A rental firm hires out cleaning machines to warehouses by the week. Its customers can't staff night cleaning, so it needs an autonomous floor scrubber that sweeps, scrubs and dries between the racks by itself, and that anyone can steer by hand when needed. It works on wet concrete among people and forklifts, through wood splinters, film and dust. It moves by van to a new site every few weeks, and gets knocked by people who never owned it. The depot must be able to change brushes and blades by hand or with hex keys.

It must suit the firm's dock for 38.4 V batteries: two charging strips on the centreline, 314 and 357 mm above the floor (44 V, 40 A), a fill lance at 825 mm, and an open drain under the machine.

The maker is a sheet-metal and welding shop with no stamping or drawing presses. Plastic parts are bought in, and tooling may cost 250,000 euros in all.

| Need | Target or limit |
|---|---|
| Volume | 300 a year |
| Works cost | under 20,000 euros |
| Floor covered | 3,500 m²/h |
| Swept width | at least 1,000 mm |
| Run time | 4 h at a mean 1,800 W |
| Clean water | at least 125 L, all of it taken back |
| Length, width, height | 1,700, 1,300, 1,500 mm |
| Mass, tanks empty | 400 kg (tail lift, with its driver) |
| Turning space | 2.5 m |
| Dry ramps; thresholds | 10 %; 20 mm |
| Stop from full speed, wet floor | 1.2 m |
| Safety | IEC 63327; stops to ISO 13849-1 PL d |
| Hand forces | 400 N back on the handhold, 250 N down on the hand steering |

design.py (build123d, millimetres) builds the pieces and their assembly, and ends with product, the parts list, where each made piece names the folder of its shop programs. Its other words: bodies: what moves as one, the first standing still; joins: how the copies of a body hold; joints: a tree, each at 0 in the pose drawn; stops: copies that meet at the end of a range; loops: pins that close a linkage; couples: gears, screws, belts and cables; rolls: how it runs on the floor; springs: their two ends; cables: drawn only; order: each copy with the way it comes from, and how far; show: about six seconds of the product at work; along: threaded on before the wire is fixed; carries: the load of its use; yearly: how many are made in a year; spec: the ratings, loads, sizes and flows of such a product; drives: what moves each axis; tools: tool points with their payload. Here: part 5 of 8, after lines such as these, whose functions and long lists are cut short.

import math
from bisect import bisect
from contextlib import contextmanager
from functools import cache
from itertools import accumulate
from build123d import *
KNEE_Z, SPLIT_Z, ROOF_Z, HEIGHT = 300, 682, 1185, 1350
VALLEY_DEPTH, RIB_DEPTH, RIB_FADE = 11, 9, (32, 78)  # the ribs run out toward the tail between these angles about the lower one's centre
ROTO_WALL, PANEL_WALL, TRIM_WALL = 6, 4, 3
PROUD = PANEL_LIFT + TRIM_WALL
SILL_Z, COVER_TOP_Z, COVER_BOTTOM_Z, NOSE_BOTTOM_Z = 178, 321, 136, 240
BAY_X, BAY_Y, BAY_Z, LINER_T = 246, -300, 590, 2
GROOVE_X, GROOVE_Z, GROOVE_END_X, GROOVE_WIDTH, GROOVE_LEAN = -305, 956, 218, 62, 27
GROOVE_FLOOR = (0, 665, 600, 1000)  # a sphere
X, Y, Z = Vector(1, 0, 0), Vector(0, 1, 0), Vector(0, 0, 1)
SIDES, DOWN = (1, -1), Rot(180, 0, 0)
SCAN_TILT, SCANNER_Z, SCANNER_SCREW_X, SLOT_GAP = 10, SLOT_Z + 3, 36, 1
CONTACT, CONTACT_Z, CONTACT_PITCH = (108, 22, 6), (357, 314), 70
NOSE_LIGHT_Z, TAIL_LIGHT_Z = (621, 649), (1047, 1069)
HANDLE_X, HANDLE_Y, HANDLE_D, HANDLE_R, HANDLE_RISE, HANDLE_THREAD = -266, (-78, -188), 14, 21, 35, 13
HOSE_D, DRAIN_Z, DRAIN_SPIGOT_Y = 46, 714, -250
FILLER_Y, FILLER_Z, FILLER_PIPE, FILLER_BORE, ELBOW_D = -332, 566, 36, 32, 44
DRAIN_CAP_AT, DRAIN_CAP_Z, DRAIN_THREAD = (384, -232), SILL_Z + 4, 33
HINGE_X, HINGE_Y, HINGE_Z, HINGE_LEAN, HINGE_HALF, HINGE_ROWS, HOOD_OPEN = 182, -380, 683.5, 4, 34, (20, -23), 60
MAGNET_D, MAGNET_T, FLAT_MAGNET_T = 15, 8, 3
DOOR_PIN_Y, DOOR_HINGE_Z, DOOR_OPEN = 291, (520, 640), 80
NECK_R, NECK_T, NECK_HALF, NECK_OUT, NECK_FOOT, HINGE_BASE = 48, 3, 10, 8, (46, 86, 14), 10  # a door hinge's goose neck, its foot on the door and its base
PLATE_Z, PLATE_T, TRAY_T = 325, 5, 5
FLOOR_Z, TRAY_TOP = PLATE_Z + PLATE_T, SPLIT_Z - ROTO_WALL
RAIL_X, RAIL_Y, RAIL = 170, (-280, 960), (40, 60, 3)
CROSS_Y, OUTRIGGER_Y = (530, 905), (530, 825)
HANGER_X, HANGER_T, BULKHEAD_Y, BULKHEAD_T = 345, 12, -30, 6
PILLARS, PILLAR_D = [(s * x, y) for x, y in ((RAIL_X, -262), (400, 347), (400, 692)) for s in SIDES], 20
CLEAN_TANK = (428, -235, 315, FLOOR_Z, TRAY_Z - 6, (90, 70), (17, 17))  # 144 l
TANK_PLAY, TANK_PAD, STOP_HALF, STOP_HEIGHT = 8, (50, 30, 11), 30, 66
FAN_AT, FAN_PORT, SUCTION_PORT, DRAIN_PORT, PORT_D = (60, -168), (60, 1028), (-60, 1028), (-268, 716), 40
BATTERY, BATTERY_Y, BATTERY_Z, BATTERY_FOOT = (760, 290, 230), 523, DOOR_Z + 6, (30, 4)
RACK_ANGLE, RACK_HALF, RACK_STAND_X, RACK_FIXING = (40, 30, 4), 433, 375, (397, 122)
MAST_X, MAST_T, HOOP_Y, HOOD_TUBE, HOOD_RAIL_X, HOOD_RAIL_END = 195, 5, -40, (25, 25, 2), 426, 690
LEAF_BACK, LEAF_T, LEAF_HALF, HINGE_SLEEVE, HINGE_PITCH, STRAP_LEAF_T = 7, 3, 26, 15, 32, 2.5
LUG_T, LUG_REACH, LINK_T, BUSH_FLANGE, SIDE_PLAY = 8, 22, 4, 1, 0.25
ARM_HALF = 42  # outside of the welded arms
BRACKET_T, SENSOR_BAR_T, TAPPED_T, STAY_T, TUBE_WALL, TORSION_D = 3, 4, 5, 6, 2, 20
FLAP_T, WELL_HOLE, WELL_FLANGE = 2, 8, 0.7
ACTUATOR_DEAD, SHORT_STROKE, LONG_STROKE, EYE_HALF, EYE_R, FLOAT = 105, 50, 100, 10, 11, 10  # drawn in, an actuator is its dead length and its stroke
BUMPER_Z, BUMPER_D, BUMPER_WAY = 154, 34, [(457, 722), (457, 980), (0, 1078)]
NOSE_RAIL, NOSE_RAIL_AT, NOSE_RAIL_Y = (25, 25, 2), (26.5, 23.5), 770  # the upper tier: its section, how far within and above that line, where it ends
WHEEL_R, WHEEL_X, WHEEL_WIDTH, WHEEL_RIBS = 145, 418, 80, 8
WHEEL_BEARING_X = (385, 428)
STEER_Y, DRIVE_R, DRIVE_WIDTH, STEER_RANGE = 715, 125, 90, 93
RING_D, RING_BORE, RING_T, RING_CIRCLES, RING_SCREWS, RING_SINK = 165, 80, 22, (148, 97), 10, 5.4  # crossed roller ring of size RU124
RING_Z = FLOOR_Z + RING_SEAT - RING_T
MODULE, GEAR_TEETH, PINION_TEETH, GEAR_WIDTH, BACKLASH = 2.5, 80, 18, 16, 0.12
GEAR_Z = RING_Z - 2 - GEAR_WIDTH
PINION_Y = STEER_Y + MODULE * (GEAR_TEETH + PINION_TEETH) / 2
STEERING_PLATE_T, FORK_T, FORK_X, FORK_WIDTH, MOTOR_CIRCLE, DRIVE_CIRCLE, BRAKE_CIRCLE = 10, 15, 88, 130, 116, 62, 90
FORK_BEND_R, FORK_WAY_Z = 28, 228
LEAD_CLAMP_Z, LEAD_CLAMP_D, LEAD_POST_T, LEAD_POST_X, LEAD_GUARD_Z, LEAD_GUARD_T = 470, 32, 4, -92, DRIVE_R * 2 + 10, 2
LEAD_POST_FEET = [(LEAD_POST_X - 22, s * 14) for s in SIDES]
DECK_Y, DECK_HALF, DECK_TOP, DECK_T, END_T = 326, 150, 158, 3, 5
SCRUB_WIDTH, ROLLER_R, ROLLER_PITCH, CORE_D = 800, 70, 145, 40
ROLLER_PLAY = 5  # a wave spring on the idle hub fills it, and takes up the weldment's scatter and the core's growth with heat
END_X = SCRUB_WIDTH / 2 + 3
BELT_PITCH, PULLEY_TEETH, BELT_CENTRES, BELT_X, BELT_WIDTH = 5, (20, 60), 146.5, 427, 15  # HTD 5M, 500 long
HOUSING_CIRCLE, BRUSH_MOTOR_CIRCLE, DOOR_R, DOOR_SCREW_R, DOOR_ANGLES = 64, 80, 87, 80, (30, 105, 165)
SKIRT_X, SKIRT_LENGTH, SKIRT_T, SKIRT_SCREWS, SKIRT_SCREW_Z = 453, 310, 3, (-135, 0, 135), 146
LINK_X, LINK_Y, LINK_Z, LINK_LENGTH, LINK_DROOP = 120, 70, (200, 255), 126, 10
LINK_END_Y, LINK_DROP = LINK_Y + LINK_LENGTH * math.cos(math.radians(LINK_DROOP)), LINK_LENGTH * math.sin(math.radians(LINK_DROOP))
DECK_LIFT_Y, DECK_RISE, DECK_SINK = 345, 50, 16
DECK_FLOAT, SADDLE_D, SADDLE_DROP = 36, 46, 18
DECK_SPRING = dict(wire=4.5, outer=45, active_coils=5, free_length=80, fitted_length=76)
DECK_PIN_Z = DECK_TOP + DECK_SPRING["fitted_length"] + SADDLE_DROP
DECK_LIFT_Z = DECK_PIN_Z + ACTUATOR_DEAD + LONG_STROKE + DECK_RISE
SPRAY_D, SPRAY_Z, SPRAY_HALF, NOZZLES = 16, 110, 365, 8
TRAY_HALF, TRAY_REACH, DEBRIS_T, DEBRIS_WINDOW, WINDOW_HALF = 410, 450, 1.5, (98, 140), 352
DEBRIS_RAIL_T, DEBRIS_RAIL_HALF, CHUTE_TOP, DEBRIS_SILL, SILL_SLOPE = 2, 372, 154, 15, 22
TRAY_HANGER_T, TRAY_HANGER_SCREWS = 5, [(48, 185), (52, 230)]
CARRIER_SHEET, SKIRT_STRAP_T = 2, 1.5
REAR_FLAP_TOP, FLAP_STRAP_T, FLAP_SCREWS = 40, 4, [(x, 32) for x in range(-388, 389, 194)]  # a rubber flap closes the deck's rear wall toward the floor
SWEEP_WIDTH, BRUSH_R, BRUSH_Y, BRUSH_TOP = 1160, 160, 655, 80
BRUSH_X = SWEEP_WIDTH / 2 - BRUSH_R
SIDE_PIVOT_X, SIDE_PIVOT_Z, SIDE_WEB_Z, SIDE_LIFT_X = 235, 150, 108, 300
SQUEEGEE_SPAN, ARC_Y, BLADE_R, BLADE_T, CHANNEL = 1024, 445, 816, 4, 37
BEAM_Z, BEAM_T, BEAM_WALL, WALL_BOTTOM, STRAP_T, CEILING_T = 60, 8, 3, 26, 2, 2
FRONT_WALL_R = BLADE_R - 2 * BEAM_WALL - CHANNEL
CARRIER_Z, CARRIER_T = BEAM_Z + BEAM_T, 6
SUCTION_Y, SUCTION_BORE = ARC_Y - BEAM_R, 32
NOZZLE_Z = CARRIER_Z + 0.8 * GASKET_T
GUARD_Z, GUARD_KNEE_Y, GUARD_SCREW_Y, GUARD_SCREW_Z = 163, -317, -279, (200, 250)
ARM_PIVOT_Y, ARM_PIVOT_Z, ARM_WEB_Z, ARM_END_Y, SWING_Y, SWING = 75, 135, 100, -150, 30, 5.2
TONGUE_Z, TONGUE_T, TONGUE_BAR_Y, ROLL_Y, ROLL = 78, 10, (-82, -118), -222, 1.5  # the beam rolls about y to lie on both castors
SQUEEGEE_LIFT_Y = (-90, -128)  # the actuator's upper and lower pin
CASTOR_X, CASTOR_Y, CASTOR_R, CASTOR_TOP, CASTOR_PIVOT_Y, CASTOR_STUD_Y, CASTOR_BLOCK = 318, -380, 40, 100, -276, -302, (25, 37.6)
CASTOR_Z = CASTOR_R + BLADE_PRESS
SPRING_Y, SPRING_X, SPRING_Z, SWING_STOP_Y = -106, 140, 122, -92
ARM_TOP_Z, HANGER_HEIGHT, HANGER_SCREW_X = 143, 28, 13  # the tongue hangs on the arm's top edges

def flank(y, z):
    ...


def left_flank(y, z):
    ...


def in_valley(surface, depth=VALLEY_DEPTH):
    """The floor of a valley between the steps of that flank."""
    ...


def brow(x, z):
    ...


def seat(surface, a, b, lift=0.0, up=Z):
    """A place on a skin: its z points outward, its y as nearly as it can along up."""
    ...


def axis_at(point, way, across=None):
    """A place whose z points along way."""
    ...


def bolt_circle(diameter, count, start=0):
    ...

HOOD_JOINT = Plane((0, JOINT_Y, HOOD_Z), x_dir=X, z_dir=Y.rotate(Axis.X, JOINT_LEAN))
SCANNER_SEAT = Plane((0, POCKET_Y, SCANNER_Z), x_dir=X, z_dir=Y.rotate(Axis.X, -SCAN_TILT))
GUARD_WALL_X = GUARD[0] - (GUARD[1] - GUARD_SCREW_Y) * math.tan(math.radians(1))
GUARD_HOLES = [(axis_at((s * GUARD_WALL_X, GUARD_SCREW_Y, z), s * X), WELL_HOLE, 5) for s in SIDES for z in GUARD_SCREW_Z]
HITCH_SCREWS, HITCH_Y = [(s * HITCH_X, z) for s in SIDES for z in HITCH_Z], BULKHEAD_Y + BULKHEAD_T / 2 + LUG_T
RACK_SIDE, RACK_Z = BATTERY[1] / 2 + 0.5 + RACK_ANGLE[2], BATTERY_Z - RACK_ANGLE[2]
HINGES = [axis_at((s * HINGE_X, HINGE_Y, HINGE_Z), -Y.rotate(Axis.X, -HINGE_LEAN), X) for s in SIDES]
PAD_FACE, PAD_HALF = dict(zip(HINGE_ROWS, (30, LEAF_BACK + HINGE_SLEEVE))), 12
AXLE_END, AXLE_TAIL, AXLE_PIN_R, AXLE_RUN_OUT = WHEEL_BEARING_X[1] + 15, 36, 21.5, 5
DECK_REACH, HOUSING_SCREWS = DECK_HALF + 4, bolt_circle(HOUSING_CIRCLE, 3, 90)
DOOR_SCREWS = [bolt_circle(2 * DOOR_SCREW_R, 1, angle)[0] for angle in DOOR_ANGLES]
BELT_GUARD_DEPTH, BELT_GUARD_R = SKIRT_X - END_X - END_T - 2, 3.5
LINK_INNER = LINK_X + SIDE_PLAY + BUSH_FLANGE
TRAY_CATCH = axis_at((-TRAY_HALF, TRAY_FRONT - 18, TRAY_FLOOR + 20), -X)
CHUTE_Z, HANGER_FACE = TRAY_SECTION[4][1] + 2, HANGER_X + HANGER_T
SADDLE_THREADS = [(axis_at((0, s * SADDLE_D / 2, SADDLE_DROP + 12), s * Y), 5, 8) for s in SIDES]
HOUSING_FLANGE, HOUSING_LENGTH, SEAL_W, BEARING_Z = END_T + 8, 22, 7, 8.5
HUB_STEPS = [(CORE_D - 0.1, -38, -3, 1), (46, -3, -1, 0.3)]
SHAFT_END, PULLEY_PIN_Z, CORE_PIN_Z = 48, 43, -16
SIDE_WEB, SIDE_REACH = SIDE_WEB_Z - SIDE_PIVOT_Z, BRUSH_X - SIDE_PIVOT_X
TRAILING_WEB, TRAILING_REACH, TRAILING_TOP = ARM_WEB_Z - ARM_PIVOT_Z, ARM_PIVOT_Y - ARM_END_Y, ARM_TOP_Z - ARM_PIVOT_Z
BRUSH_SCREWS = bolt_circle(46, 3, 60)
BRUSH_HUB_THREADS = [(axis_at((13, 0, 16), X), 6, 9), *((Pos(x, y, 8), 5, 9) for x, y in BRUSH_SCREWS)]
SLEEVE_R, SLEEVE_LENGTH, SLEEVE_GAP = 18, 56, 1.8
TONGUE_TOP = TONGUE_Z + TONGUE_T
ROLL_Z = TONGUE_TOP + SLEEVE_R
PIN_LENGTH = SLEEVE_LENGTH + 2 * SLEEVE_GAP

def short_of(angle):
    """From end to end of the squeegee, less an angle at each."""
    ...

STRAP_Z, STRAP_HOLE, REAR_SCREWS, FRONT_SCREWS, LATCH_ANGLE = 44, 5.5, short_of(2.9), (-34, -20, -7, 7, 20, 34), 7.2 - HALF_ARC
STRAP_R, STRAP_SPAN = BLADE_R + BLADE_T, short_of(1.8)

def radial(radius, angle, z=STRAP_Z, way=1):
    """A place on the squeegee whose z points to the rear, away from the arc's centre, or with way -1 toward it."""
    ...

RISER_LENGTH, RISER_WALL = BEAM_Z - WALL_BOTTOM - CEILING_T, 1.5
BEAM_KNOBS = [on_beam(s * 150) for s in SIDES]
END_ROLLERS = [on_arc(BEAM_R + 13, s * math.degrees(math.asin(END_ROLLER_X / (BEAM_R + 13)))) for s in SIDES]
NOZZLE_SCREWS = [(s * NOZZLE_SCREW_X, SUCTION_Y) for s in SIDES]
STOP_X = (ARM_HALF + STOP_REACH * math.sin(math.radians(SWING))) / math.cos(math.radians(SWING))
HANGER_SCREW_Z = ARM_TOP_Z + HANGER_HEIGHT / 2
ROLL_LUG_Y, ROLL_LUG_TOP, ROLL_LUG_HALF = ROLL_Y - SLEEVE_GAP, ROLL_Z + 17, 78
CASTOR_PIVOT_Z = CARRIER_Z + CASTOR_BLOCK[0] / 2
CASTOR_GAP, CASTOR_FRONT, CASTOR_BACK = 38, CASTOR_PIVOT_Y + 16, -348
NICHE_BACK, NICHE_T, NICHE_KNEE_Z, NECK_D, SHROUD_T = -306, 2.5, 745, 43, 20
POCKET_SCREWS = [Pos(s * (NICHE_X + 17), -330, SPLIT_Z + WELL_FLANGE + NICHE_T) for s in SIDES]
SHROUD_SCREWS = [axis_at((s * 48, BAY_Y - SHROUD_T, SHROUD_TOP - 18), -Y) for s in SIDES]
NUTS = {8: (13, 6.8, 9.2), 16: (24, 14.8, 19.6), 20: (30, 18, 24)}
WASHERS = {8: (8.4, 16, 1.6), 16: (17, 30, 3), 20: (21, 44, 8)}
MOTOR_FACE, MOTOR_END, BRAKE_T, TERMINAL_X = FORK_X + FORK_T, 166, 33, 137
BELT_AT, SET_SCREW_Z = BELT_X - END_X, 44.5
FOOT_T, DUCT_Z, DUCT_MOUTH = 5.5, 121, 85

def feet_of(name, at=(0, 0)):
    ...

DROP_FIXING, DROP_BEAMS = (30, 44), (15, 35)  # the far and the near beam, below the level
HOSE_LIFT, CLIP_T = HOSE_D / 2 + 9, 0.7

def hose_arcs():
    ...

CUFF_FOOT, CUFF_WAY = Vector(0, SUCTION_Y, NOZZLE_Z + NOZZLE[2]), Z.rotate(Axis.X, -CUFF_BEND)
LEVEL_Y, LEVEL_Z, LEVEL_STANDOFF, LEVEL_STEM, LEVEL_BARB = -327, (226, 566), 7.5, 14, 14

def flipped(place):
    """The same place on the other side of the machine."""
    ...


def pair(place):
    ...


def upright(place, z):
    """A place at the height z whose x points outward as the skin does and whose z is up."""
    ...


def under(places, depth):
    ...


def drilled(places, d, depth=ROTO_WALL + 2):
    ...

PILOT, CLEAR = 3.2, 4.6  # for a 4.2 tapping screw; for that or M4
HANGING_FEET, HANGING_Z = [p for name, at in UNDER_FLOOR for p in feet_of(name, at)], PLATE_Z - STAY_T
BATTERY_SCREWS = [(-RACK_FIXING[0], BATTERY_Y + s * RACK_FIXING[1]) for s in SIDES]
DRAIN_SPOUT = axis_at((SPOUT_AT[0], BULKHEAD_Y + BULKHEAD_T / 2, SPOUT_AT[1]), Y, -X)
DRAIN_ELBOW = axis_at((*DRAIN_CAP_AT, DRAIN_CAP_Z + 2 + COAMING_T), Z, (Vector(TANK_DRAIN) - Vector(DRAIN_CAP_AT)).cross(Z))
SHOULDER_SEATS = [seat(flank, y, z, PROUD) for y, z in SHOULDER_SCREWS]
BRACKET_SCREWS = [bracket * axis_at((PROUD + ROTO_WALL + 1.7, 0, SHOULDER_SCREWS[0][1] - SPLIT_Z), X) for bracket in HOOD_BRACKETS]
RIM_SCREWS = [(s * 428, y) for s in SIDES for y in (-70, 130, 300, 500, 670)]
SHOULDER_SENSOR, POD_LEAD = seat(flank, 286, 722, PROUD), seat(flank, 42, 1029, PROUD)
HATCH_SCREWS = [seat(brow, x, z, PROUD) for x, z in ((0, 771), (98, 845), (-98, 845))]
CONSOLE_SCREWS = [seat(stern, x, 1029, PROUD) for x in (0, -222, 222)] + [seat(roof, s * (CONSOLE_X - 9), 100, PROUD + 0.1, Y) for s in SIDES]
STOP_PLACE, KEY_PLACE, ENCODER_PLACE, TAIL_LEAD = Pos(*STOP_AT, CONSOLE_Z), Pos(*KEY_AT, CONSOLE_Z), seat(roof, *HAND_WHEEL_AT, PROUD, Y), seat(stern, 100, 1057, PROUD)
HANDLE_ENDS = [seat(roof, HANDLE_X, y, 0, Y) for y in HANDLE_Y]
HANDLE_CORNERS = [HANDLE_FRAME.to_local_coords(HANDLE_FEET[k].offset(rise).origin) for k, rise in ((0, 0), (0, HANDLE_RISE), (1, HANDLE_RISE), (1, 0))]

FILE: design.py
HANDLE_THREADS = [(axis_at(end, end - knee), 6, HANDLE_THREAD) for end, knee in (HANDLE_CORNERS[:2], HANDLE_CORNERS[:1:-1])]

UPPER_LEAF_SCREWS, LOWER_SLEEVES = ([hinge * Pos(s * HINGE_PITCH / 2, row, -depth) for hinge in HINGES for s in SIDES] for row, depth in zip(HINGE_ROWS, (PAD_FACE[HINGE_ROWS[0]] - STRAP_LEAF_T, LEAF_BACK)))
CLIPS = [axis_at(p := arc @ share, out := p - Vector(GROOVE_FLOOR[:3]), (arc % share).cross(out)) * Pos(0, 0, -HOSE_LIFT) for arc, share in zip(hose_arcs()[::2], (0.72, 0.1))]
UPPER_HOLES = (drilled(under(BRACKET_SCREWS + CONSOLE_SCREWS[:1], PROUD), 5.5) + drilled(under([side for place in SHOULDER_SEATS[2:] for side in pair(place)] + HATCH_SCREWS + CONSOLE_SCREWS[1:], PROUD), WELL_HOLE)
               + drilled(under(pair(SHOULDER_SENSOR) + [TAIL_LEAD], PROUD), 14) + drilled(under(pair(POD_LEAD), PROUD), 22) + drilled(HANDLE_ENDS, 9.2) + drilled(CLIPS, WELL_HOLE))
UPPER_HOLES += drilled([axis_at((GROOVE_X, -294, DRAIN_Z), -Y)], PORT_D, 32)
HOOD_HOLES, COWL_HOLES = ([hole for hole in UPPER_HOLES if s * HOOD_JOINT.to_local_coords(hole[0].position).Z > 0] for s in SIDES)

DROP_SENSORS = [Pos(s * 184, BAY_Y, SILL_Z + 2) for s in SIDES]
DROP_LEAD = axis_at((0, 0, DROP_FIXING[1]), -Y, X)
DROP_SCREWS = [sensor * DROP_LEAD * Pos(s * DROP_FIXING[0], 0) for sensor in DROP_SENSORS for s in SIDES]
# Four more hang under the nose: x, y, and how far each is turned outward. The far beams of the middle pair find the floor 1170 ahead of the front wheel,
# the near ones 620. Those at the corners look outside the rear wheels' tracks, 1240 and 1740 ahead of them
FRONT_DROP_AT, FRONT_DROP_Z, DROP_FOOT = [(85, 960, 0), (345, 900, 25)], NOSE_BOTTOM_Z - 8, (20, -18)
FRONT_DROPS = [Pos(s * x, y, FRONT_DROP_Z) * Rot(0, 0, 180 - s * turn) for x, y, turn in FRONT_DROP_AT for s in SIDES]
DROP_FEET = [tuple((sensor * Pos(s * DROP_FOOT[0], -DROP_FOOT[1])).position)[:2] for sensor in FRONT_DROPS for s in SIDES]
LOWER_BODY_HOLES = (drilled([Pos(x, y, SPLIT_Z) for x, y in RIM_SCREWS], 6.6) + drilled([Pos(0, FILLER_Y, SPLIT_Z)], FILLER_PIPE + 4)
                    + drilled(under(POCKET_SCREWS, NICHE_T + WELL_FLANGE), WELL_HOLE) + drilled(LOWER_SLEEVES, 12, 13))
LINER_HOLES = (drilled(under(SHROUD_SCREWS, SHROUD_T), PILOT) + drilled([axis_at((0, BAY_Y, FILLER_Z), -Y)], FILLER_PIPE + 2) + drilled(DROP_SCREWS, 5.5)
               + drilled([axis_at((-BAY_X, LEVEL_Y, z), X) for z in LEVEL_Z], 8.5) + drilled([sensor * DROP_LEAD for sensor in DROP_SENSORS], 10))

NOSE_SCREW = (814, 465)
NOSE_BRACKETS = [upright(place, FLOOR_Z) * Pos(-PANEL_WALL - 0.6, 0) for place in pair(seat(flank, *NOSE_SCREW))]
NOSE_SCREWS = [bracket * axis_at((PANEL_WALL + 0.75, 0, NOSE_SCREW[1] - FLOOR_Z), X) for bracket in NOSE_BRACKETS]
NOSE_SENSORS = pair(seat(brow, 190, 561)) + pair(seat(flank, 826, 558) * Rot(0, 0, 90))
CONTACTS = [seat(brow, 0, z, 0.1) for z in CONTACT_Z]
CONTACT_STUDS = [contact * Pos(s * CONTACT_PITCH / 2, 0) for contact in CONTACTS for s in SIDES]
NOSE_LEAD = seat(brow, -150, sum(NOSE_LIGHT_Z) / 2)
NOSE_HOLES = drilled(NOSE_SCREWS, 5.5, 6) + drilled(CONTACT_STUDS, 8.2, 6) + drilled(NOSE_SENSORS, 12.4, 6) + drilled([NOSE_LEAD], 6.5, 6)
SCANNER_LEAD = SCANNER_SEAT.location
SCANNER_SCREWS = [SCANNER_LEAD * Pos(s * SCANNER_SCREW_X, 0) for s in SIDES]
COVER_MAGNETS = [seat(skin, y, 292, -PANEL_WALL - 0.1) for skin, y in ((in_valley(flank, RIB_DEPTH), 222), (in_valley(flank), 490), (flank, 735))]
NOSE_MAGNETS = pair(seat(brow, 290, 292, -PANEL_WALL - 0.1))
DOOR_MAGNETS = [seat(left_flank, y, z, -PANEL_WALL - 0.1) for y, z in ((758, 640), (726, 452))]
# The service door swings on two concealed hinges, whose axis leans as the flank does. On each, x points inward and y forward
DOOR_PINS = [Vector(in_valley(left_flank)(DOOR_PIN_Y + sum(NECK_FOOT[:2]) / 2, z)) + Vector(PANEL_WALL + 0.3 + NECK_OUT, -sum(NECK_FOOT[:2]) / 2) for z in DOOR_HINGE_Z]
DOOR_HINGES = [axis_at(pin, DOOR_PINS[1] - DOOR_PINS[0], Y.cross(DOOR_PINS[1] - DOOR_PINS[0])) for pin in DOOR_PINS]


# ---------------------------------------------------------------- assembly: each copy with its place, its body and its step
PLACES, BODIES, JOINS, JOINTS, STOPS, LOOPS, COUPLES, DRIVES, SPRINGS = {}, {"chassis": []}, [], [], [], [], [], [], []
STEPS, HOSTS = [[]], ["chassis"]
# Every screw in a metal thread without a lock nut, but for those that are turned by hand, is set with medium threadlocker.


def note(piece, place, body=None, **joins):
    """Enters a copy; joins such as weld=[...] name the copies that it is joined to."""
    PLACES.setdefault(piece, []).append(place)
    name = f"{piece}-{len(PLACES[piece])}"
    BODIES.setdefault(body or HOSTS[-1], []).append(name)
    JOINS.extend([name, other, kind] for kind, others in joins.items() for other in ([others] if isinstance(others, str) else others))
    return name


def step(names, way=Z, travel=None, **how):
    STEPS[-1].append({"put": names, **(how or {"from": list(way), "travel": travel or 45})})


def put(piece, place, body=None, way=None, travel=None, **joins):
    """One copy in one step; it comes along the z of its place unless a way is given."""
    step([name := note(piece, place, body, **joins)], Plane(place).z_dir if way is None else way, travel)
    return name


def put_unit(parts, place, way=None, travel=None):
    """The parts (piece, body) of one bought unit, which share an origin."""
    step(names := [note(piece, place, body) for piece, body in parts], Plane(place).z_dir if way is None else way, travel)
    return names


def fasten(piece, places, body=None, travel=None):
    return [put(piece, place, body, travel=travel) for place in places]


@contextmanager
def aside(name, way=Z, travel=None, **how):
    """What is put within is built aside, and then comes as one."""
    STEPS.append([])
    yield
    built = STEPS.pop()
    STEPS[-1].append({"group": name, "steps": built})
    step(["@" + name], way, travel, **how)


@contextmanager
def riding_on(body):
    """What is put within belongs to that body, unless it names its own."""
    HOSTS.append(body)
    yield
    HOSTS.pop()


def joint(name, on, at, axis, kind="hinge", **more):
    JOINTS.append({"name": name, "type": kind, "on": on, "moves": name, "at": list(at), "axis": list(axis), **more})


def drive(name, by, rated, peak, speed, **more):
    DRIVES.append({"joint": name, "by": by, "rated": rated, "peak": peak, "speed": speed, **more})


def way_of(place):
    return Plane(place).z_dir


def lug_at(pin, across, up, start=-EYE_HALF - LUG_T):
    """The place of a lug whose screw is the pin; up points from its foot to the pin."""
    return axis_at(Vector(pin) - up * LUG_REACH + across * start, up, across)


FORK_HALF, DECK_FORK_HALF = EYE_HALF + 0.5 + LINK_T, SADDLE_D / 2 + SIDE_PLAY + LINK_T


def fork(piece, pin, across, body, base):
    for start in (-FORK_HALF, FORK_HALF - LINK_T):
        put(piece, lug_at(pin, across, Z, start), body, weld=base)


@contextmanager
def lift(name, piece, top, bottom, across, moved, travel, pin=("Fork screw", FORK_HALF), reach=45, nut_from=()):
    """An actuator hangs from a pin on the chassis; what is put within is then pinned to its rod."""
    top, bottom = Vector(top), Vector(bottom)
    along, case = (top - bottom).normalized(), name + " case"
    parts = [note(piece, axis_at(top, along, across), case), note(piece + " rod", axis_at(bottom, along, across), name)]
    step(parts, -Z, 180)
    put("Actuator screw", axis_at(top + across * EYE_HALF, across), travel=reach)
    yield
    put(pin[0], axis_at(bottom + across * (pin[1] + 0.5), across), moved, travel=75)
    step([note("Nut M8", axis_at(bottom - across * (pin[1] + 0.5), -across), moved)], path=[list(across * -40), *nut_from])
    joint(case, "chassis", top, across, range=[-12, 12])
    joint(name, case, bottom, along, "slide", range=list(travel))
    # The pin rides in the fork's slots, so that the tool follows the floor; the loop holds it at their upper end
    LOOPS.append({"between": [name, moved], "at": list(bottom), "axis": list(across)})
    drive(name, parts, 1000, 1000, 10, brake=True)


def bushes(links, pins, body):
    """Bushes go into the links from within. pins: places on the lugs' outer faces, z outward."""
    for link, pin in zip(links, pins):
        put("Pivot bush", pin * Pos(0, 0, SIDE_PLAY + BUSH_FLANGE) * DOWN, body, press=link)


def pivot_screws(pins, body="chassis"):
    fasten("Pivot screw", [pin * Pos(0, 0, 10) for pin in pins], body)


def pads(screws, depth, cover_name):
    """Rubber washers, stuck under a cover, that its screws draw it down on."""
    for place in under(screws, depth):
        put("Cover pad", place * DOWN, travel=5, glue=cover_name)


def well_nuts(holes, wall):
    for place, d, _ in holes:
        if d == WELL_HOLE:
            put("Well nut", place, travel=20, press=wall)


def install(equipment_list, z, turn=Location(), screws="Screw M5x10"):
    for name, at in equipment_list:
        place = Pos(*at, z) * turn
        put(name, place)
        fasten(screws, [place * Pos(x, y, FOOT_T) for x, y in feet_of(name)])


def stop_places(size, across, side_y):
    """The foot of each stop's face toward a tank; y points at the tank."""
    half, rear, front, bottom = size[:4]
    ends = [Pos(s * across, y, bottom) * Rot(0, 0, turn) for s in SIDES for y, turn in ((rear - TANK_PLAY, 0), (front + TANK_PLAY, 180))]
    return ends + [Pos(s * (half + TANK_PLAY), side_y, bottom) * Rot(0, 0, s * 90) for s in SIDES]


def tank_pads(places, stops):
    for place, stop in zip(places, stops):
        put("Tank pad", place * axis_at((0, 0, STOP_HEIGHT - TANK_PAD[1] / 2 - 2), Y, X), travel=20, glue=stop)


def magnet_bracket(piece, magnet, z, base):
    lean = abs(way_of(magnet).Z) * MAGNET_D / 2
    return put(piece, upright(magnet * Pos(0, 0, -MAGNET_T - lean), z) * DOWN, weld=base)


HANDS = {"right": Location(), "left": Rot(0, 0, 180)}
PIVOT_FACE = ARM_HALF - LINK_T - BUSH_FLANGE - SIDE_PLAY
TOP_PIN_Z = PLATE_Z - LUG_REACH
DECK_PINS = (0, DECK_LIFT_Y, DECK_LIFT_Z), (0, DECK_LIFT_Y, DECK_PIN_Z)
SQUEEGEE_PINS = (0, SQUEEGEE_LIFT_Y[0], TOP_PIN_Z), (0, SQUEEGEE_LIFT_Y[1], ARM_WEB_Z + LINK_T + LUG_REACH)
SIDE_PINS = {s: ((s * SIDE_LIFT_X, BRUSH_Y, TOP_PIN_Z), (s * SIDE_LIFT_X, BRUSH_Y, SIDE_WEB_Z + LINK_T + LUG_REACH)) for s in SIDES}
DECK = Pos(0, DECK_Y, 0)
CLEAN_STOPS, STRUT_X = stop_places(CLEAN_TANK, 295, 100), MAST_X + LUG_T + EYE_HALF


def weld_frame():
    """MIG fillet welds; the frame is powder coated as one."""
    base = put("Chassis plate", Pos(0, 0, PLATE_Z))
    put("Steering plate", Pos(0, STEER_Y, FLOOR_Z), weld=base)
    under_z = PLATE_Z - RAIL[1] / 2
    rails = {s: put("Frame rail", axis_at((s * RAIL_X, RAIL_Y[0], under_z), Y, X), way=-Z, weld=base) for s in SIDES}
    for y in CROSS_Y:
        put("Cross member", axis_at((RAIL[0] / 2 - RAIL_X, y, under_z), X, Y), way=-Z, weld=[base, *rails.values()])
    for s, y in ((s, y) for s in SIDES for y in OUTRIGGER_Y):
        put("Outrigger", axis_at((s * (RAIL_X + RAIL[0] / 2), y, under_z), s * X, Y), way=-Z, weld=[base, rails[s]])
    bulkhead = put("Bulkhead", Pos(0, BULKHEAD_Y + BULKHEAD_T / 2, 0), way=-Z, weld=base)
    for hand in HANDS.values():
        put("Axle hanger", hand * Pos(HANGER_X, 0, 0), way=-Z, weld=[base, bulkhead])
    for x in (LINK_X - LUG_T, -LINK_X):
        put("Link lug", Pos(x, 0, 0), way=-Z, weld=bulkhead)
    put("Lug", lug_at(SQUEEGEE_PINS[0], X, -Z), weld=base)
    for s, hand in zip(SIDES, HANDS.values()):
        put("Lug", lug_at(SIDE_PINS[s][0], Y, -Z), weld=base)
        for t in SIDES:
            put("Side lug", Pos(s * SIDE_PIVOT_X, BRUSH_Y + t * (PIVOT_FACE - LUG_T / 2), SIDE_PIVOT_Z) * hand, way=-Z, weld=base)
    with aside("actuator bridge"):
        bridge = put("Actuator bridge", Pos(0, DECK_LIFT_Y, FLOOR_Z), weld=base)
        put("Lug", lug_at(DECK_PINS[0], X, -Z), weld=bridge)
    for place in CLEAN_STOPS:
        put("Tank stop", place, weld=base)
    for at in PILLARS:
        put("Pillar", Pos(*at, FLOOR_Z), weld=base)
    for at in HANGING_FEET:
        put("Boss", Pos(*at, PLATE_Z) * DOWN, weld=base)
    stands = [put("Battery stand", Pos(s * RACK_STAND_X, BATTERY_Y, 0), weld=base) for s in SIDES]
    for s, at in zip(SIDES, BATTERY_SCREWS):
        rail = put("Battery rail", axis_at((s * RACK_HALF, BATTERY_Y + s * RACK_SIDE, RACK_Z), -s * X, -s * Y), way=Z, weld=stands)
        put("Weld nut M8", Pos(*at, RACK_Z) * DOWN, weld=rail)
        put("Battery hook", Pos(BATTERY[0] / 2 + BATTERY_FOOT[0] + 0.5, at[1], BATTERY_Z), weld=rail)
    put("Drain spout", DRAIN_SPOUT, weld=bulkhead)
    liner = put("Bay liner", Location(), way=-Y, weld=base)
    for s in SIDES:
        put("Guard bracket", axis_at((s * (GUARD_WALL_X + WELL_FLANGE), BAY_Y + LINER_T, sum(GUARD_SCREW_Z) / 2), Y, -s * X), weld=liner)
    with aside("drain outlet", X):
        outlet = put("Drain bracket", Pos(0, 0, DRAIN_CAP_Z + 2), weld=liner)
        put("Drain elbow", DRAIN_ELBOW, weld=outlet)
    for bracket in NOSE_BRACKETS:
        put("Nose bracket", bracket, weld=base)
    for magnet in [side for place in COVER_MAGNETS for side in pair(place)] + NOSE_MAGNETS:
        magnet_bracket("Cover bracket", magnet, PLATE_Z, base)
    corner, tip = (Vector(*p, BUMPER_Z) for p in BUMPER_WAY[1:])
    ahead = (tip - corner).cross(Z).normalized()
    stays = [axis_at((BUMPER_WAY[0][0], 778, BUMPER_Z), Z, X), axis_at(corner + (tip - corner) * 0.5, Z, ahead)]
    stays = [put("Bumper stay", place, way=-Z, weld=base) for stay in stays for place in (stay, flipped(stay) * Rot(0, 0, 180))]
    put("Bumper", Pos(0, 0, BUMPER_Z), way=Y, weld=stays)
    put("Bumper rail", Pos(0, 0, BUMPER_Z + NOSE_RAIL_AT[1]), way=Y, weld=stays)


def fit_front_wheel():
    pivot, top, axle = Pos(0, STEER_Y, 0), FLOOR_Z + STEERING_PLATE_T, axis_at((0, STEER_Y, DRIVE_R), X, Y)
    servo = put_unit([("Steering servo", "chassis"), ("Steering shaft", "steering motor")], Pos(0, PINION_Y, top))
    fasten("Screw M5x16", [Pos(x, y + PINION_Y, top + 8) for x, y in bolt_circle(70, 4, 45)])
    pinion = put("Steering pinion", Pos(0, PINION_Y, GEAR_Z + 1), "steering motor", -Z)
    put("Pinion washer", Pos(0, PINION_Y, GEAR_Z + 1) * DOWN, "steering motor")
    put("Screw M5x12", Pos(0, PINION_Y, GEAR_Z - 1) * DOWN, "steering motor")
    put_unit([("Steering ring outer", "chassis"), ("Steering ring inner", "steering")], pivot * Pos(0, 0, RING_Z), -Z)
    fasten("Screw M5x25", [pivot * Pos(x, y, RING_Z + RING_SINK) * DOWN for x, y in bolt_circle(RING_CIRCLES[0], RING_SCREWS)])
    gear = put("Steering gear", pivot * Pos(0, 0, GEAR_Z), "steering", -Z)
    put("Bore liner", pivot * Pos(0, 0, GEAR_Z + GEAR_WIDTH + 6), "steering", press=gear)
    with aside("drive unit", -Z, 120):
        fork_name = put("Drive fork", pivot, "steering")
        put("Cable guard", pivot, "steering", -Z, weld=fork_name)
        put("Grommet", axis_at((MOTOR_FACE, STEER_Y, FORK_WAY_Z), X), "steering", travel=20, press=fork_name)
        motor = put_unit([("Traction motor", "steering"), ("Traction output", "traction")], axle, travel=110)
        fasten("Screw M8x25", [axle * Pos(x, y, FORK_X) * DOWN for x, y in bolt_circle(MOTOR_CIRCLE, 6)], "steering")
        put("Traction brake", axle * Pos(0, 0, MOTOR_END), "steering")
        fasten("Screw M5x40", [axle * Pos(x, y, MOTOR_END + BRAKE_T) for x, y in bolt_circle(BRAKE_CIRCLE, 3)], "steering")
    fasten("Screw M5x45", [pivot * Pos(x, y, RING_Z + RING_T - RING_SINK) for x, y in bolt_circle(RING_CIRCLES[1], RING_SCREWS)], "steering", 70)
    post = put("Cable post", pivot)
    fasten("Screw M5x12", [pivot * Pos(*at, top + LEAD_POST_T) for at in LEAD_POST_FEET])
    put("Cable clamp", pivot * Pos(0, 0, LEAD_CLAMP_Z), press=post)
    put("Drive wheel", axle, "traction", -X, 60)
    fasten("Screw M8x20", [axle * Pos(x, y, -2) * DOWN for x, y in bolt_circle(DRIVE_CIRCLE, 5)], "traction", 80)
    joint("steering", "chassis", (0, STEER_Y, RING_Z + RING_T / 2), Z, range=[-STEER_RANGE, STEER_RANGE])
    joint("steering motor", "chassis", (0, PINION_Y, top), Z)
    joint("traction", "steering", axle.position, X)
    COUPLES.append({"follows": "steering motor", "drive": "steering", "ratio": -GEAR_TEETH / PINION_TEETH, "between": [pinion, gear]})
    drive("steering", servo, 95, 200, 90)  # 0.64 N m x 40 x 80 / 18 x 0.85
    drive("traction", motor, 72, 190, 620, brake=True)  # 3.2 N m x 25 x 0.9; 1.35 m/s

def fit_rear_wheel(side, hand):
    axle, body = hand * axis_at((0, 0, WHEEL_R), X, Y), side + " wheel"
    out, inner = way_of(axle), axle * Pos(0, 0, HANGER_X) * DOWN
    with aside(side + " axle", out):
        put("Axle pin", axle * Pos(0, AXLE_PIN_R, HANGER_X + 1), way=-out, press=put("Stub axle", axle))
    put("Washer M20", inner)
    put("Nut M20", inner * Pos(0, 0, WASHERS[20][2]))
    with aside(body, out):
        centre, _ = put_unit([("Wheel centre", body), ("Rear tyre", body)], axle)
        for x, way in zip(WHEEL_BEARING_X, (-out, out)):
            _, ring = put_unit([("Wheel bearing inner", "chassis"), ("Wheel bearing outer", body)], axle * Pos(0, 0, x), way)
            JOINS.append([ring, centre, "press"])
            if way != out:
                put("Bearing spacer", axle * Pos(0, 0, x + 15))
    put("Washer M16", axle * Pos(0, 0, AXLE_END))
    put("Nut M16", axle * Pos(0, 0, AXLE_END + 3))
    put("Wheel cap", axle, body, snap=centre)
    joint(body, "chassis", (axle * Pos(0, 0, WHEEL_X)).position, X)


def roller_end(hand, s):
    """On the inner face of the deck's end, z outward: s is -1 for the driven roller, 1 for the idle one."""
    return DECK * hand * axis_at((END_X, s * ROLLER_PITCH / 2, ROLLER_R), X, Y)


def build_hub(piece, place, hub_place, body):
    housing = put("Roller housing", place, "deck")
    inner, outer = put_unit([("Roller bearing inner", body), ("Roller bearing outer", "deck")], place * Pos(0, 0, BEARING_Z), -way_of(place))
    JOINS.append([outer, housing, "press"])
    put("Roller seal", place * Pos(0, 0, BEARING_Z - SEAL_W), "deck", -way_of(place), press=housing)
    return put(piece, hub_place, body, -way_of(place), press=inner)


def housing_screws(place):
    fasten("Screw M5x12", [place * Pos(x, y, HOUSING_FLANGE) for x, y in HOUSING_SCREWS], "deck")


def fit_roller_drive(name, hand):
    driven, rotor = roller_end(hand, -1), name + " motor"
    out, spun, shaft = way_of(driven), driven * Rot(0, 0, 90), driven * Pos(0, BELT_CENTRES)
    with aside(name + " drive hub", out):
        hub = build_hub("Drive hub", driven, spun, name)
    housing_screws(driven)
    put("Core pin", spun * axis_at((-27.5, 0, CORE_PIN_Z), X), name, -Z, 60, press=hub)
    with aside(rotor, -out, 60):
        motor = put_unit([("Roller motor", "deck"), ("Roller motor shaft", rotor)], shaft)
        small = put("Motor pulley", shaft, rotor)
        put("Set screw M5x8", shaft * axis_at((13, 0, SET_SCREW_Z), X), rotor)
    fasten("Screw M6x12", [shaft * Pos(x, y, END_T) for x, y in bolt_circle(BRUSH_MOTOR_CIRCLE, 4, 45)], "deck")
    large = put("Roller pulley", spun, name)
    put("Pulley pin", spun * axis_at((-14, 0, PULLEY_PIN_Z), X), name, -Z, 70, press=hub)
    step([belt := note("Roller belt", driven * Pos(0, 0, BELT_AT), "deck")], in_place="wound")
    joint(name, "deck", driven.position, X)
    joint(rotor, "deck", shaft.position, X)
    COUPLES.append({"follows": rotor, "drive": name, "between": [small, large], "belt": belt})
    drive(name, motor, 7.8, 14, 4500)  # 2.76 N m x 3 x 0.95; 750 rpm


def fit_roller(name, hand):
    """A roller slides in from the side and on to its drive hub; door and skirt then close that end, on thumb screws."""
    idle = roller_end(hand, 1)
    out, door = way_of(idle), idle * Pos(0, 0, END_T)
    put("Roller brush", idle * Pos(0, 0, -END_X - ROLLER_PLAY / 2) * Rot(0, 0, 90), name, out, SCRUB_WIDTH + 30)
    with aside(name + " door", out, 60):
        put("Idler door", door, "deck")
        with aside(name + " idler hub", out, 60):
            build_hub("Idler hub", door, idle, name)
            put("Roller spring", idle * Pos(0, 0, HUB_STEPS[1][1]) * DOWN, name)
        housing_screws(door)
    fasten("Thumb screw M5x10", [door * Pos(x, y, END_T) for x, y in DOOR_SCREWS], "deck")
    skirt = DECK * hand * Pos(SKIRT_X, 0, 0)
    screws = [skirt * axis_at((0, y, SKIRT_SCREW_Z), X) for y in SKIRT_SCREWS]
    fasten("Skirt standoff", under(screws, SKIRT_X - END_X - END_T), "deck")
    for piece, x in (("Skirt carrier", 0), ("Skirt", CARRIER_SHEET), ("Skirt strap", CARRIER_SHEET + SKIRT_T)):
        put(piece, skirt * Pos(x, 0, 0), "deck", out)
    fasten("Thumb screw M5x16", under(screws, -CARRIER_SHEET - SKIRT_T - SKIRT_STRAP_T), "deck")


def fit_deck():
    ends = {}
    for body, z in (("upper links", LINK_Z[1]), ("lower links", LINK_Z[0])):
        swung = Pos(0, LINK_Y, z) * Rot(-LINK_DROOP, 0, 0)
        pins = [[swung * axis_at((s * LINK_X, y, 0), s * X) for s in SIDES] for y in (0, LINK_LENGTH)]
        with aside(body, -Z):
            tube = put("Torsion tube", swung * axis_at((-LINK_INNER, LINK_LENGTH / 2, 0), X), body)
            links = [put("Lift link", swung * Pos(s * (LINK_INNER + LINK_T / 2), 0, 0), body, s * X, weld=tube) for s in SIDES]
            bushes(links * 2, pins[0] + pins[1], body)
        pivot_screws(pins[0])
        joint(body, "chassis", swung.position, X, range=[-8, 25])
        ends[body] = pins[1]
    spring_seat, spring_top = (Pos(0, DECK_LIFT_Y, DECK_TOP + z) for z in (0, DECK_SPRING["fitted_length"]))
    with lift("deck lift", "Deck actuator", *DECK_PINS, X, "deck", (-DECK_SINK, DECK_RISE), ("Saddle screw", DECK_FORK_HALF - SIDE_PLAY), 140, [list(Y * 170)]):
        put("Spring saddle", spring_top, "deck lift", -Z, 120)
        for place, _, _ in SADDLE_THREADS:
            put("Set screw M5x16", spring_top * place * Pos(0, 0, 2), "deck lift", travel=120)
        with aside("deck", -Z, 120):
            housing = put("Deck housing", DECK, "deck")  # TIG welds
            for hand in HANDS.values():
                end = put("Deck end", DECK * hand * Pos(END_X, 0, 0), "deck", Plane(hand).x_dir, weld=housing)
                for half in HANDS.values():
                    put("Belt guard", DECK * hand * Pos(END_X + END_T + BELT_GUARD_DEPTH / 2, -ROLLER_PITCH / 2, 0) * half, "deck", Plane(hand).x_dir, weld=end)
            put("Debris sill", DECK * Pos(0, -DECK_HALF, DEBRIS_WINDOW[0] - DEBRIS_RAIL_T) * Rot(SILL_SLOPE, 0, 0), "deck", -Y, weld=housing)
            for x in (LINK_X - LUG_T, -LINK_X):
                put("Deck tower", DECK * Pos(x, 0, 0), "deck", weld=housing)
            put("Spring seat", spring_seat, "deck", weld=housing)
            for x in (-DECK_FORK_HALF, DECK_FORK_HALF - LINK_T):
                put("Deck lug", spring_seat * Pos(x, 0), "deck", weld=housing)
            spray = DECK * axis_at((-SPRAY_HALF, DECK_HALF + SPRAY_D / 2, SPRAY_Z), X, Y)
            bar = put("Spray bar", spray, "deck", Y, weld=housing)
            put("Spray inlet", spray * Pos(0, 0, 2 * SPRAY_HALF), "deck", travel=12, weld=bar)
            put("Spray cap", spray * DOWN, "deck", travel=12, weld=bar)
            for piece, depth in (("Rear flap", SKIRT_T), ("Flap strap", SKIRT_T + FLAP_STRAP_T)):
                put(piece, DECK * Pos(0, DECK_T + depth - DECK_HALF, 0), "deck", Y)
            fasten("Button screw M5x10", [DECK * axis_at((x, -DECK_HALF, z), -Y) for x, z in FLAP_SCREWS], "deck")
            fit_roller_drive("rear roller", HANDS["right"])
            fit_roller_drive("front roller", HANDS["left"])
            fit_roller("rear roller", HANDS["left"])
            fit_roller("front roller", HANDS["right"])
            spring = put("Deck spring", spring_seat, "deck", travel=120)
    SPRINGS.append({"copy": spring, "from": ["deck", list(spring_seat.position)], "to": ["deck lift", list(spring_top.position)]})
    for pin in ends["upper links"] + ends["lower links"]:
        step([note("Pivot screw", pin * Pos(0, 0, 10), "deck")], path=[list(way_of(pin) * 26), [0, -50, 0]])
    joint("deck", "upper links", (0, LINK_END_Y, LINK_Z[1] - LINK_DROP), X, range=[-25, 8])
    LOOPS.append({"between": ["lower links", "deck"], "at": [0, LINK_END_Y, LINK_Z[0] - LINK_DROP], "axis": list(X)})


def fit_debris_tray():
    with aside("tray rail", path=[list(Y * -14), list(Z * -220)]):
        rail = put("Tray rail", Location())
        hangers = [put("Tray hanger", Pos(x, 0, 0), way=-Y, weld=rail) for x in (HANGER_FACE, -HANGER_FACE - TRAY_HANGER_T)]
        put("Debris chute", Location(), weld=hangers)
        catch = put("Flat magnet", TRAY_CATCH, way=X, travel=10, glue=put("Catch tab", Location(), way=-X, weld=rail))
    fasten("Screw M8x16", [axis_at((s * (HANGER_FACE + TRAY_HANGER_T), y, z), s * X) for s in SIDES for y, z in TRAY_HANGER_SCREWS])
    tray = put("Debris tray", Location(), "debris tray", X, TRAY_REACH + TRAY_HALF)
    joint("debris tray", "chassis", TRAY_CATCH.position, X, "slide", range=[0, TRAY_REACH + TRAY_HALF], comes_out=True, holds_by=[catch, tray])
    STOPS.append({"joint": "debris tray", "at": 0, "between": [tray, catch]})


def weld_arm(piece, pivot, web, body):
    arm = put(piece, pivot * Pos(0, 0, web), body)
    return arm, [put(piece + " cheek", pivot * Pos(0, y, 0) * Plane.XZ.location, body, Z, weld=arm) for y in (ARM_HALF, LINK_T - ARM_HALF)]


def fit_side_brush(side, s, hand):
    arm_body, body = side + " brush arm", side + " brush"
    pivot, spindle = Pos(s * SIDE_PIVOT_X, BRUSH_Y, SIDE_PIVOT_Z) * hand, Pos(s * BRUSH_X, BRUSH_Y, 0) * hand
    pins = [pivot * axis_at((0, t * PIVOT_FACE, 0), t * Y) for t in SIDES]
    with lift(side + " brush lift", "Actuator", *SIDE_PINS[s], Y, arm_body, (-6, 13)), aside(arm_body, -Z, 80):
        arm, cheeks = weld_arm("Side arm", pivot, SIDE_WEB, arm_body)
        fork("Slotted lug", SIDE_PINS[s][1], Y, arm_body, arm)
        bushes(cheeks, pins, arm_body)
        motor = put_unit([("Side motor", arm_body), ("Side motor shaft", body)], spindle * Pos(0, 0, SIDE_WEB_Z + LINK_T))
        fasten("Screw M5x12", [spindle * Pos(x, y, SIDE_WEB_Z) * DOWN for x, y in bolt_circle(50, 4, 45)], arm_body)
        put("Brush hub", spindle * Pos(0, 0, BRUSH_TOP), body, -Z)
        put("Set screw M6x8", spindle * Pos(0, 0, BRUSH_TOP) * BRUSH_HUB_THREADS[0][0], body)
    pivot_screws(pins)
    put("Side brush", spindle, body, -Z)
    fasten("Screw M5x16", [spindle * Pos(x, y, BRUSH_TOP - 8) * DOWN for x, y in BRUSH_SCREWS], body)
    joint(arm_body, "chassis", pivot.position, -s * Y, range=[-6, 13])
    joint(body, arm_body, (s * BRUSH_X, BRUSH_Y, SIDE_WEB_Z), Z)
    drive(body, motor, 6, 15, 600)  # 100 rpm


def build_beam(body):
    top = put("Beam top", Pos(0, 0, BEAM_Z), body)
    for s in SIDES:
        put("Castor block", axis_at((s * CASTOR_X - CASTOR_BLOCK[1] / 2, CASTOR_PIVOT_Y, CASTOR_PIVOT_Z), X, Y), body, Z, weld=top)
    walls = []
    for piece, radius, angles, way in (("Beam rear wall", BLADE_R - BEAM_WALL, REAR_SCREWS, -1), ("Beam front wall", FRONT_WALL_R + BEAM_WALL, FRONT_SCREWS, 1)):
        with aside(piece.lower(), -Z):
            walls.append(put(piece, Location(), body, weld=top))
            for a in angles:
                put("Weld nut M5", radial(radius, a, way=way), body, travel=10, weld=walls[-1])
    riser = put("Suction riser", Pos(0, SUCTION_Y, BEAM_Z - RISER_LENGTH), body, -Z, weld=top)
    ceiling = put("Channel ceiling", Pos(0, 0, WALL_BOTTOM), body, -Z, weld=[riser, *walls])
    for a in short_of(2.6):
        put("Channel seal", radial((BLADE_R + FRONT_WALL_R) / 2, a, 0), body, -Z, glue=ceiling)
    put("Rear blade", Location(), body, -Y)
    with aside("rear strap", -Y):
        straps = [put(piece, Location(), body, -Y) for piece in ("Rear strap", "Latch strap")]
        put("Strap latch", radial(STRAP_R + STRAP_T, LATCH_ANGLE), body, weld=straps)  # spot welds
    fasten("Button screw M5x16", [radial(STRAP_R + STRAP_T, a) for a in REAR_SCREWS], body)
    for piece in ("Front blade", "Front strap"):
        put(piece, Location(), body, Y)
    fasten("Button screw M5x16", [radial(FRONT_WALL_R - BLADE_T - STRAP_T, a, way=-1) for a in FRONT_SCREWS], body)
    for side, s, at in zip(HANDS, SIDES, END_ROLLERS):
        put_unit([("End roller sleeve", body), ("End roller", side + " end roller")], Pos(*at, CARRIER_Z))
        put("Bolt M8x40", Pos(*at, CARRIER_Z + 29), body)
        joint(side + " end roller", body, (*at, CARRIER_Z + 16), Z)
        # The fork pivots on its block and is clamped between two nuts on a stud: they set how far the blades are pressed down, and take up their wear.
        for piece, z in (("Stud M8x60", BEAM_Z + 60), ("Thin nut M8", CARRIER_Z), ("Setting nut M8", CASTOR_TOP - NUTS[8][1])):
            put(piece, Pos(s * CASTOR_X, CASTOR_STUD_Y, z), body, travel=60)
        with aside(side + " castor fork"):
            bridge = put("Castor fork", Pos(s * CASTOR_X, 0, CASTOR_TOP), body)
            for x in (CASTOR_GAP / 2, -CASTOR_GAP / 2 - BRACKET_T):
                put("Castor cheek", Pos(s * CASTOR_X + x, 0, 0), body, weld=bridge)
        put("Wing nut M8", Pos(s * CASTOR_X, CASTOR_STUD_Y, CASTOR_TOP + BRACKET_T), body)
        axle = axis_at((s * CASTOR_X, CASTOR_Y, CASTOR_Z), s * X)
        put_unit([("Castor sleeve", body), ("Castor wheel", side + " castor")], axle, -Y)
        for pin in (axle, axis_at((s * CASTOR_X, CASTOR_PIVOT_Y, CASTOR_PIVOT_Z), s * X)):
            put("Bolt M8x55", pin * Pos(0, 0, 22), body, travel=58)
            put("Nut M8", pin * Pos(0, 0, -22) * DOWN, body, travel=15)
        joint(side + " castor", body, axle.position, X)
    put("Nozzle gasket", Pos(0, SUCTION_Y, CARRIER_Z), body)
    nozzle = put("Suction nozzle", Pos(0, SUCTION_Y, NOZZLE_Z), body)
    fasten("Screw M5x12", [Pos(*at, NOZZLE_Z + TRIM_WALL) for at in NOZZLE_SCREWS], body)
    put("Hose cuff", Pos(CUFF_FOOT), body, press=nozzle)


def pinned_sleeve(foot, base, body, turning):
    """A bushed sleeve, welded to base, and the pin that turns in it; foot is the face that the pin is screwed to."""
    ends = foot * Pos(0, 0, SLEEVE_GAP + SLEEVE_LENGTH), foot * Pos(0, 0, SLEEVE_GAP) * DOWN
    sleeve_name = put("Swing sleeve", foot * Pos(0, 0, SLEEVE_GAP), body, Z, weld=base)
    for end in ends:
        put("Swing bush", end, body, travel=20, press=sleeve_name)
    put("Swing pin", foot, turning, travel=PIN_LENGTH + 5)


def fit_squeegee():
    arm_body, tongue_body, beam_body, deck_z = "squeegee arm", "squeegee", "squeegee beam", CARRIER_Z + CARRIER_T
    pivot, swing, roll = Pos(0, ARM_PIVOT_Y, ARM_PIVOT_Z) * Rot(0, 0, -90), Pos(0, SWING_Y, TONGUE_TOP), axis_at((0, ROLL_LUG_Y, ROLL_Z), Y)
    pins = [pivot * axis_at((0, t * PIVOT_FACE, 0), t * Y) for t in SIDES]
    with aside("hitch", -Z, 100):
        hitch = put("Hitch plate", Pos(0, HITCH_Y, 0))
        for x in (PIVOT_FACE - LUG_T, -PIVOT_FACE):
            put("Hitch lug", Pos(x, 0, 0), way=Y, weld=hitch)
    for piece, depth in (("Washer M8", 0), ("Screw M8x16", WASHERS[8][2])):
        fasten(piece, [axis_at((x, BULKHEAD_Y - BULKHEAD_T / 2 - depth, z), -Y) for x, z in HITCH_SCREWS], travel=25)
    with lift("squeegee lift", "Actuator", *SQUEEGEE_PINS, X, arm_body, (-8, 21)), aside(arm_body, -Z, 80):
        arm, cheeks = weld_arm("Squeegee arm", pivot, TRAILING_WEB, arm_body)
        fork("Slotted lug", SQUEEGEE_PINS[1], X, arm_body, arm)
        pinned_sleeve(swing, arm, arm_body, tongue_body)
        bushes(cheeks, pins, arm_body)
    pivot_screws(pins)
    with aside(tongue_body, -Z, 70):
        tongue = put("Squeegee tongue", Pos(0, 0, TONGUE_Z), tongue_body)
        stops = [put("Swing stop", Pos(s * STOP_X, SWING_STOP_Y + LUG_T / 2, TONGUE_TOP) * hand, tongue_body, weld=tongue) for s, hand in zip(SIDES, HANDS.values())]
        pinned_sleeve(roll, tongue, tongue_body, beam_body)
        fasten("Spring post", [Pos(s * SPRING_X, SPRING_Y, TONGUE_TOP) for s in SIDES], tongue_body)
        with aside("squeegee carrier", -Z):
            carrier = put("Squeegee carrier", Pos(0, 0, CARRIER_Z), beam_body)
            lug = put("Roll lug", Pos(0, ROLL_LUG_Y, deck_z), beam_body, weld=carrier)
            for side, s in zip(("Right", "Left"), SIDES):
                put(side + " beam hanger", Location(), beam_body, s * X, weld=[carrier, lug])
        put("Screw M10x25", roll * Pos(0, 0, -TONGUE_T) * DOWN, beam_body)
    put("Screw M10x25", swing * Pos(0, 0, -TONGUE_T) * DOWN, tongue_body)
    put("Tongue hanger", Pos(0, SWING_STOP_Y + 2 * LUG_T, 0.1), tongue_body, Z, 12)
    fasten("Screw M8x16", [axis_at((s * (STOP_X + HANGER_SCREW_X), SWING_STOP_Y, HANGER_SCREW_Z + 0.1), -Y) for s in SIDES], tongue_body, 25)
    for s in SIDES:
        spring = put("Centring spring", axis_at((s * ARM_HALF, SPRING_Y, SPRING_Z), s * X), arm_body, -Y, 20)
        SPRINGS.append({"copy": spring, "from": [arm_body, [s * ARM_HALF, SPRING_Y, SPRING_Z]], "to": [tongue_body, [s * (SPRING_X - 3), SPRING_Y, SPRING_Z]]})
    with aside(beam_body, -Y, 90):
        build_beam(beam_body)
    fasten("Wing screw M8x16", [Pos(*at, deck_z) for at in BEAM_KNOBS], beam_body)
    with aside("suction guard", -Y, 150):
        well_nuts(GUARD_HOLES, put("Suction guard", Location()))
    for place in under([place for place, _, _ in GUARD_HOLES], -WELL_FLANGE - BRACKET_T):
        step([note("Button screw M4x16", place)], path=[list(move) for move in (way_of(place) * 25, Z * (GUARD_Z + 5 - place.position.Z), Y * -200)])
    joint(arm_body, "chassis", pivot.position, -X, range=[-3, 7])
    joint(tongue_body, arm_body, (swing * Pos(0, 0, PIN_LENGTH / 2)).position, Z, range=[-SWING, SWING])
    joint(beam_body, tongue_body, (roll * Pos(0, 0, PIN_LENGTH / 2)).position, Y, range=[-ROLL, ROLL], holds_by="load")
    for s, stop, cheek in zip(SIDES, stops, cheeks):
        STOPS.append({"joint": tongue_body, "at": -s * SWING, "between": [stop, cheek]})
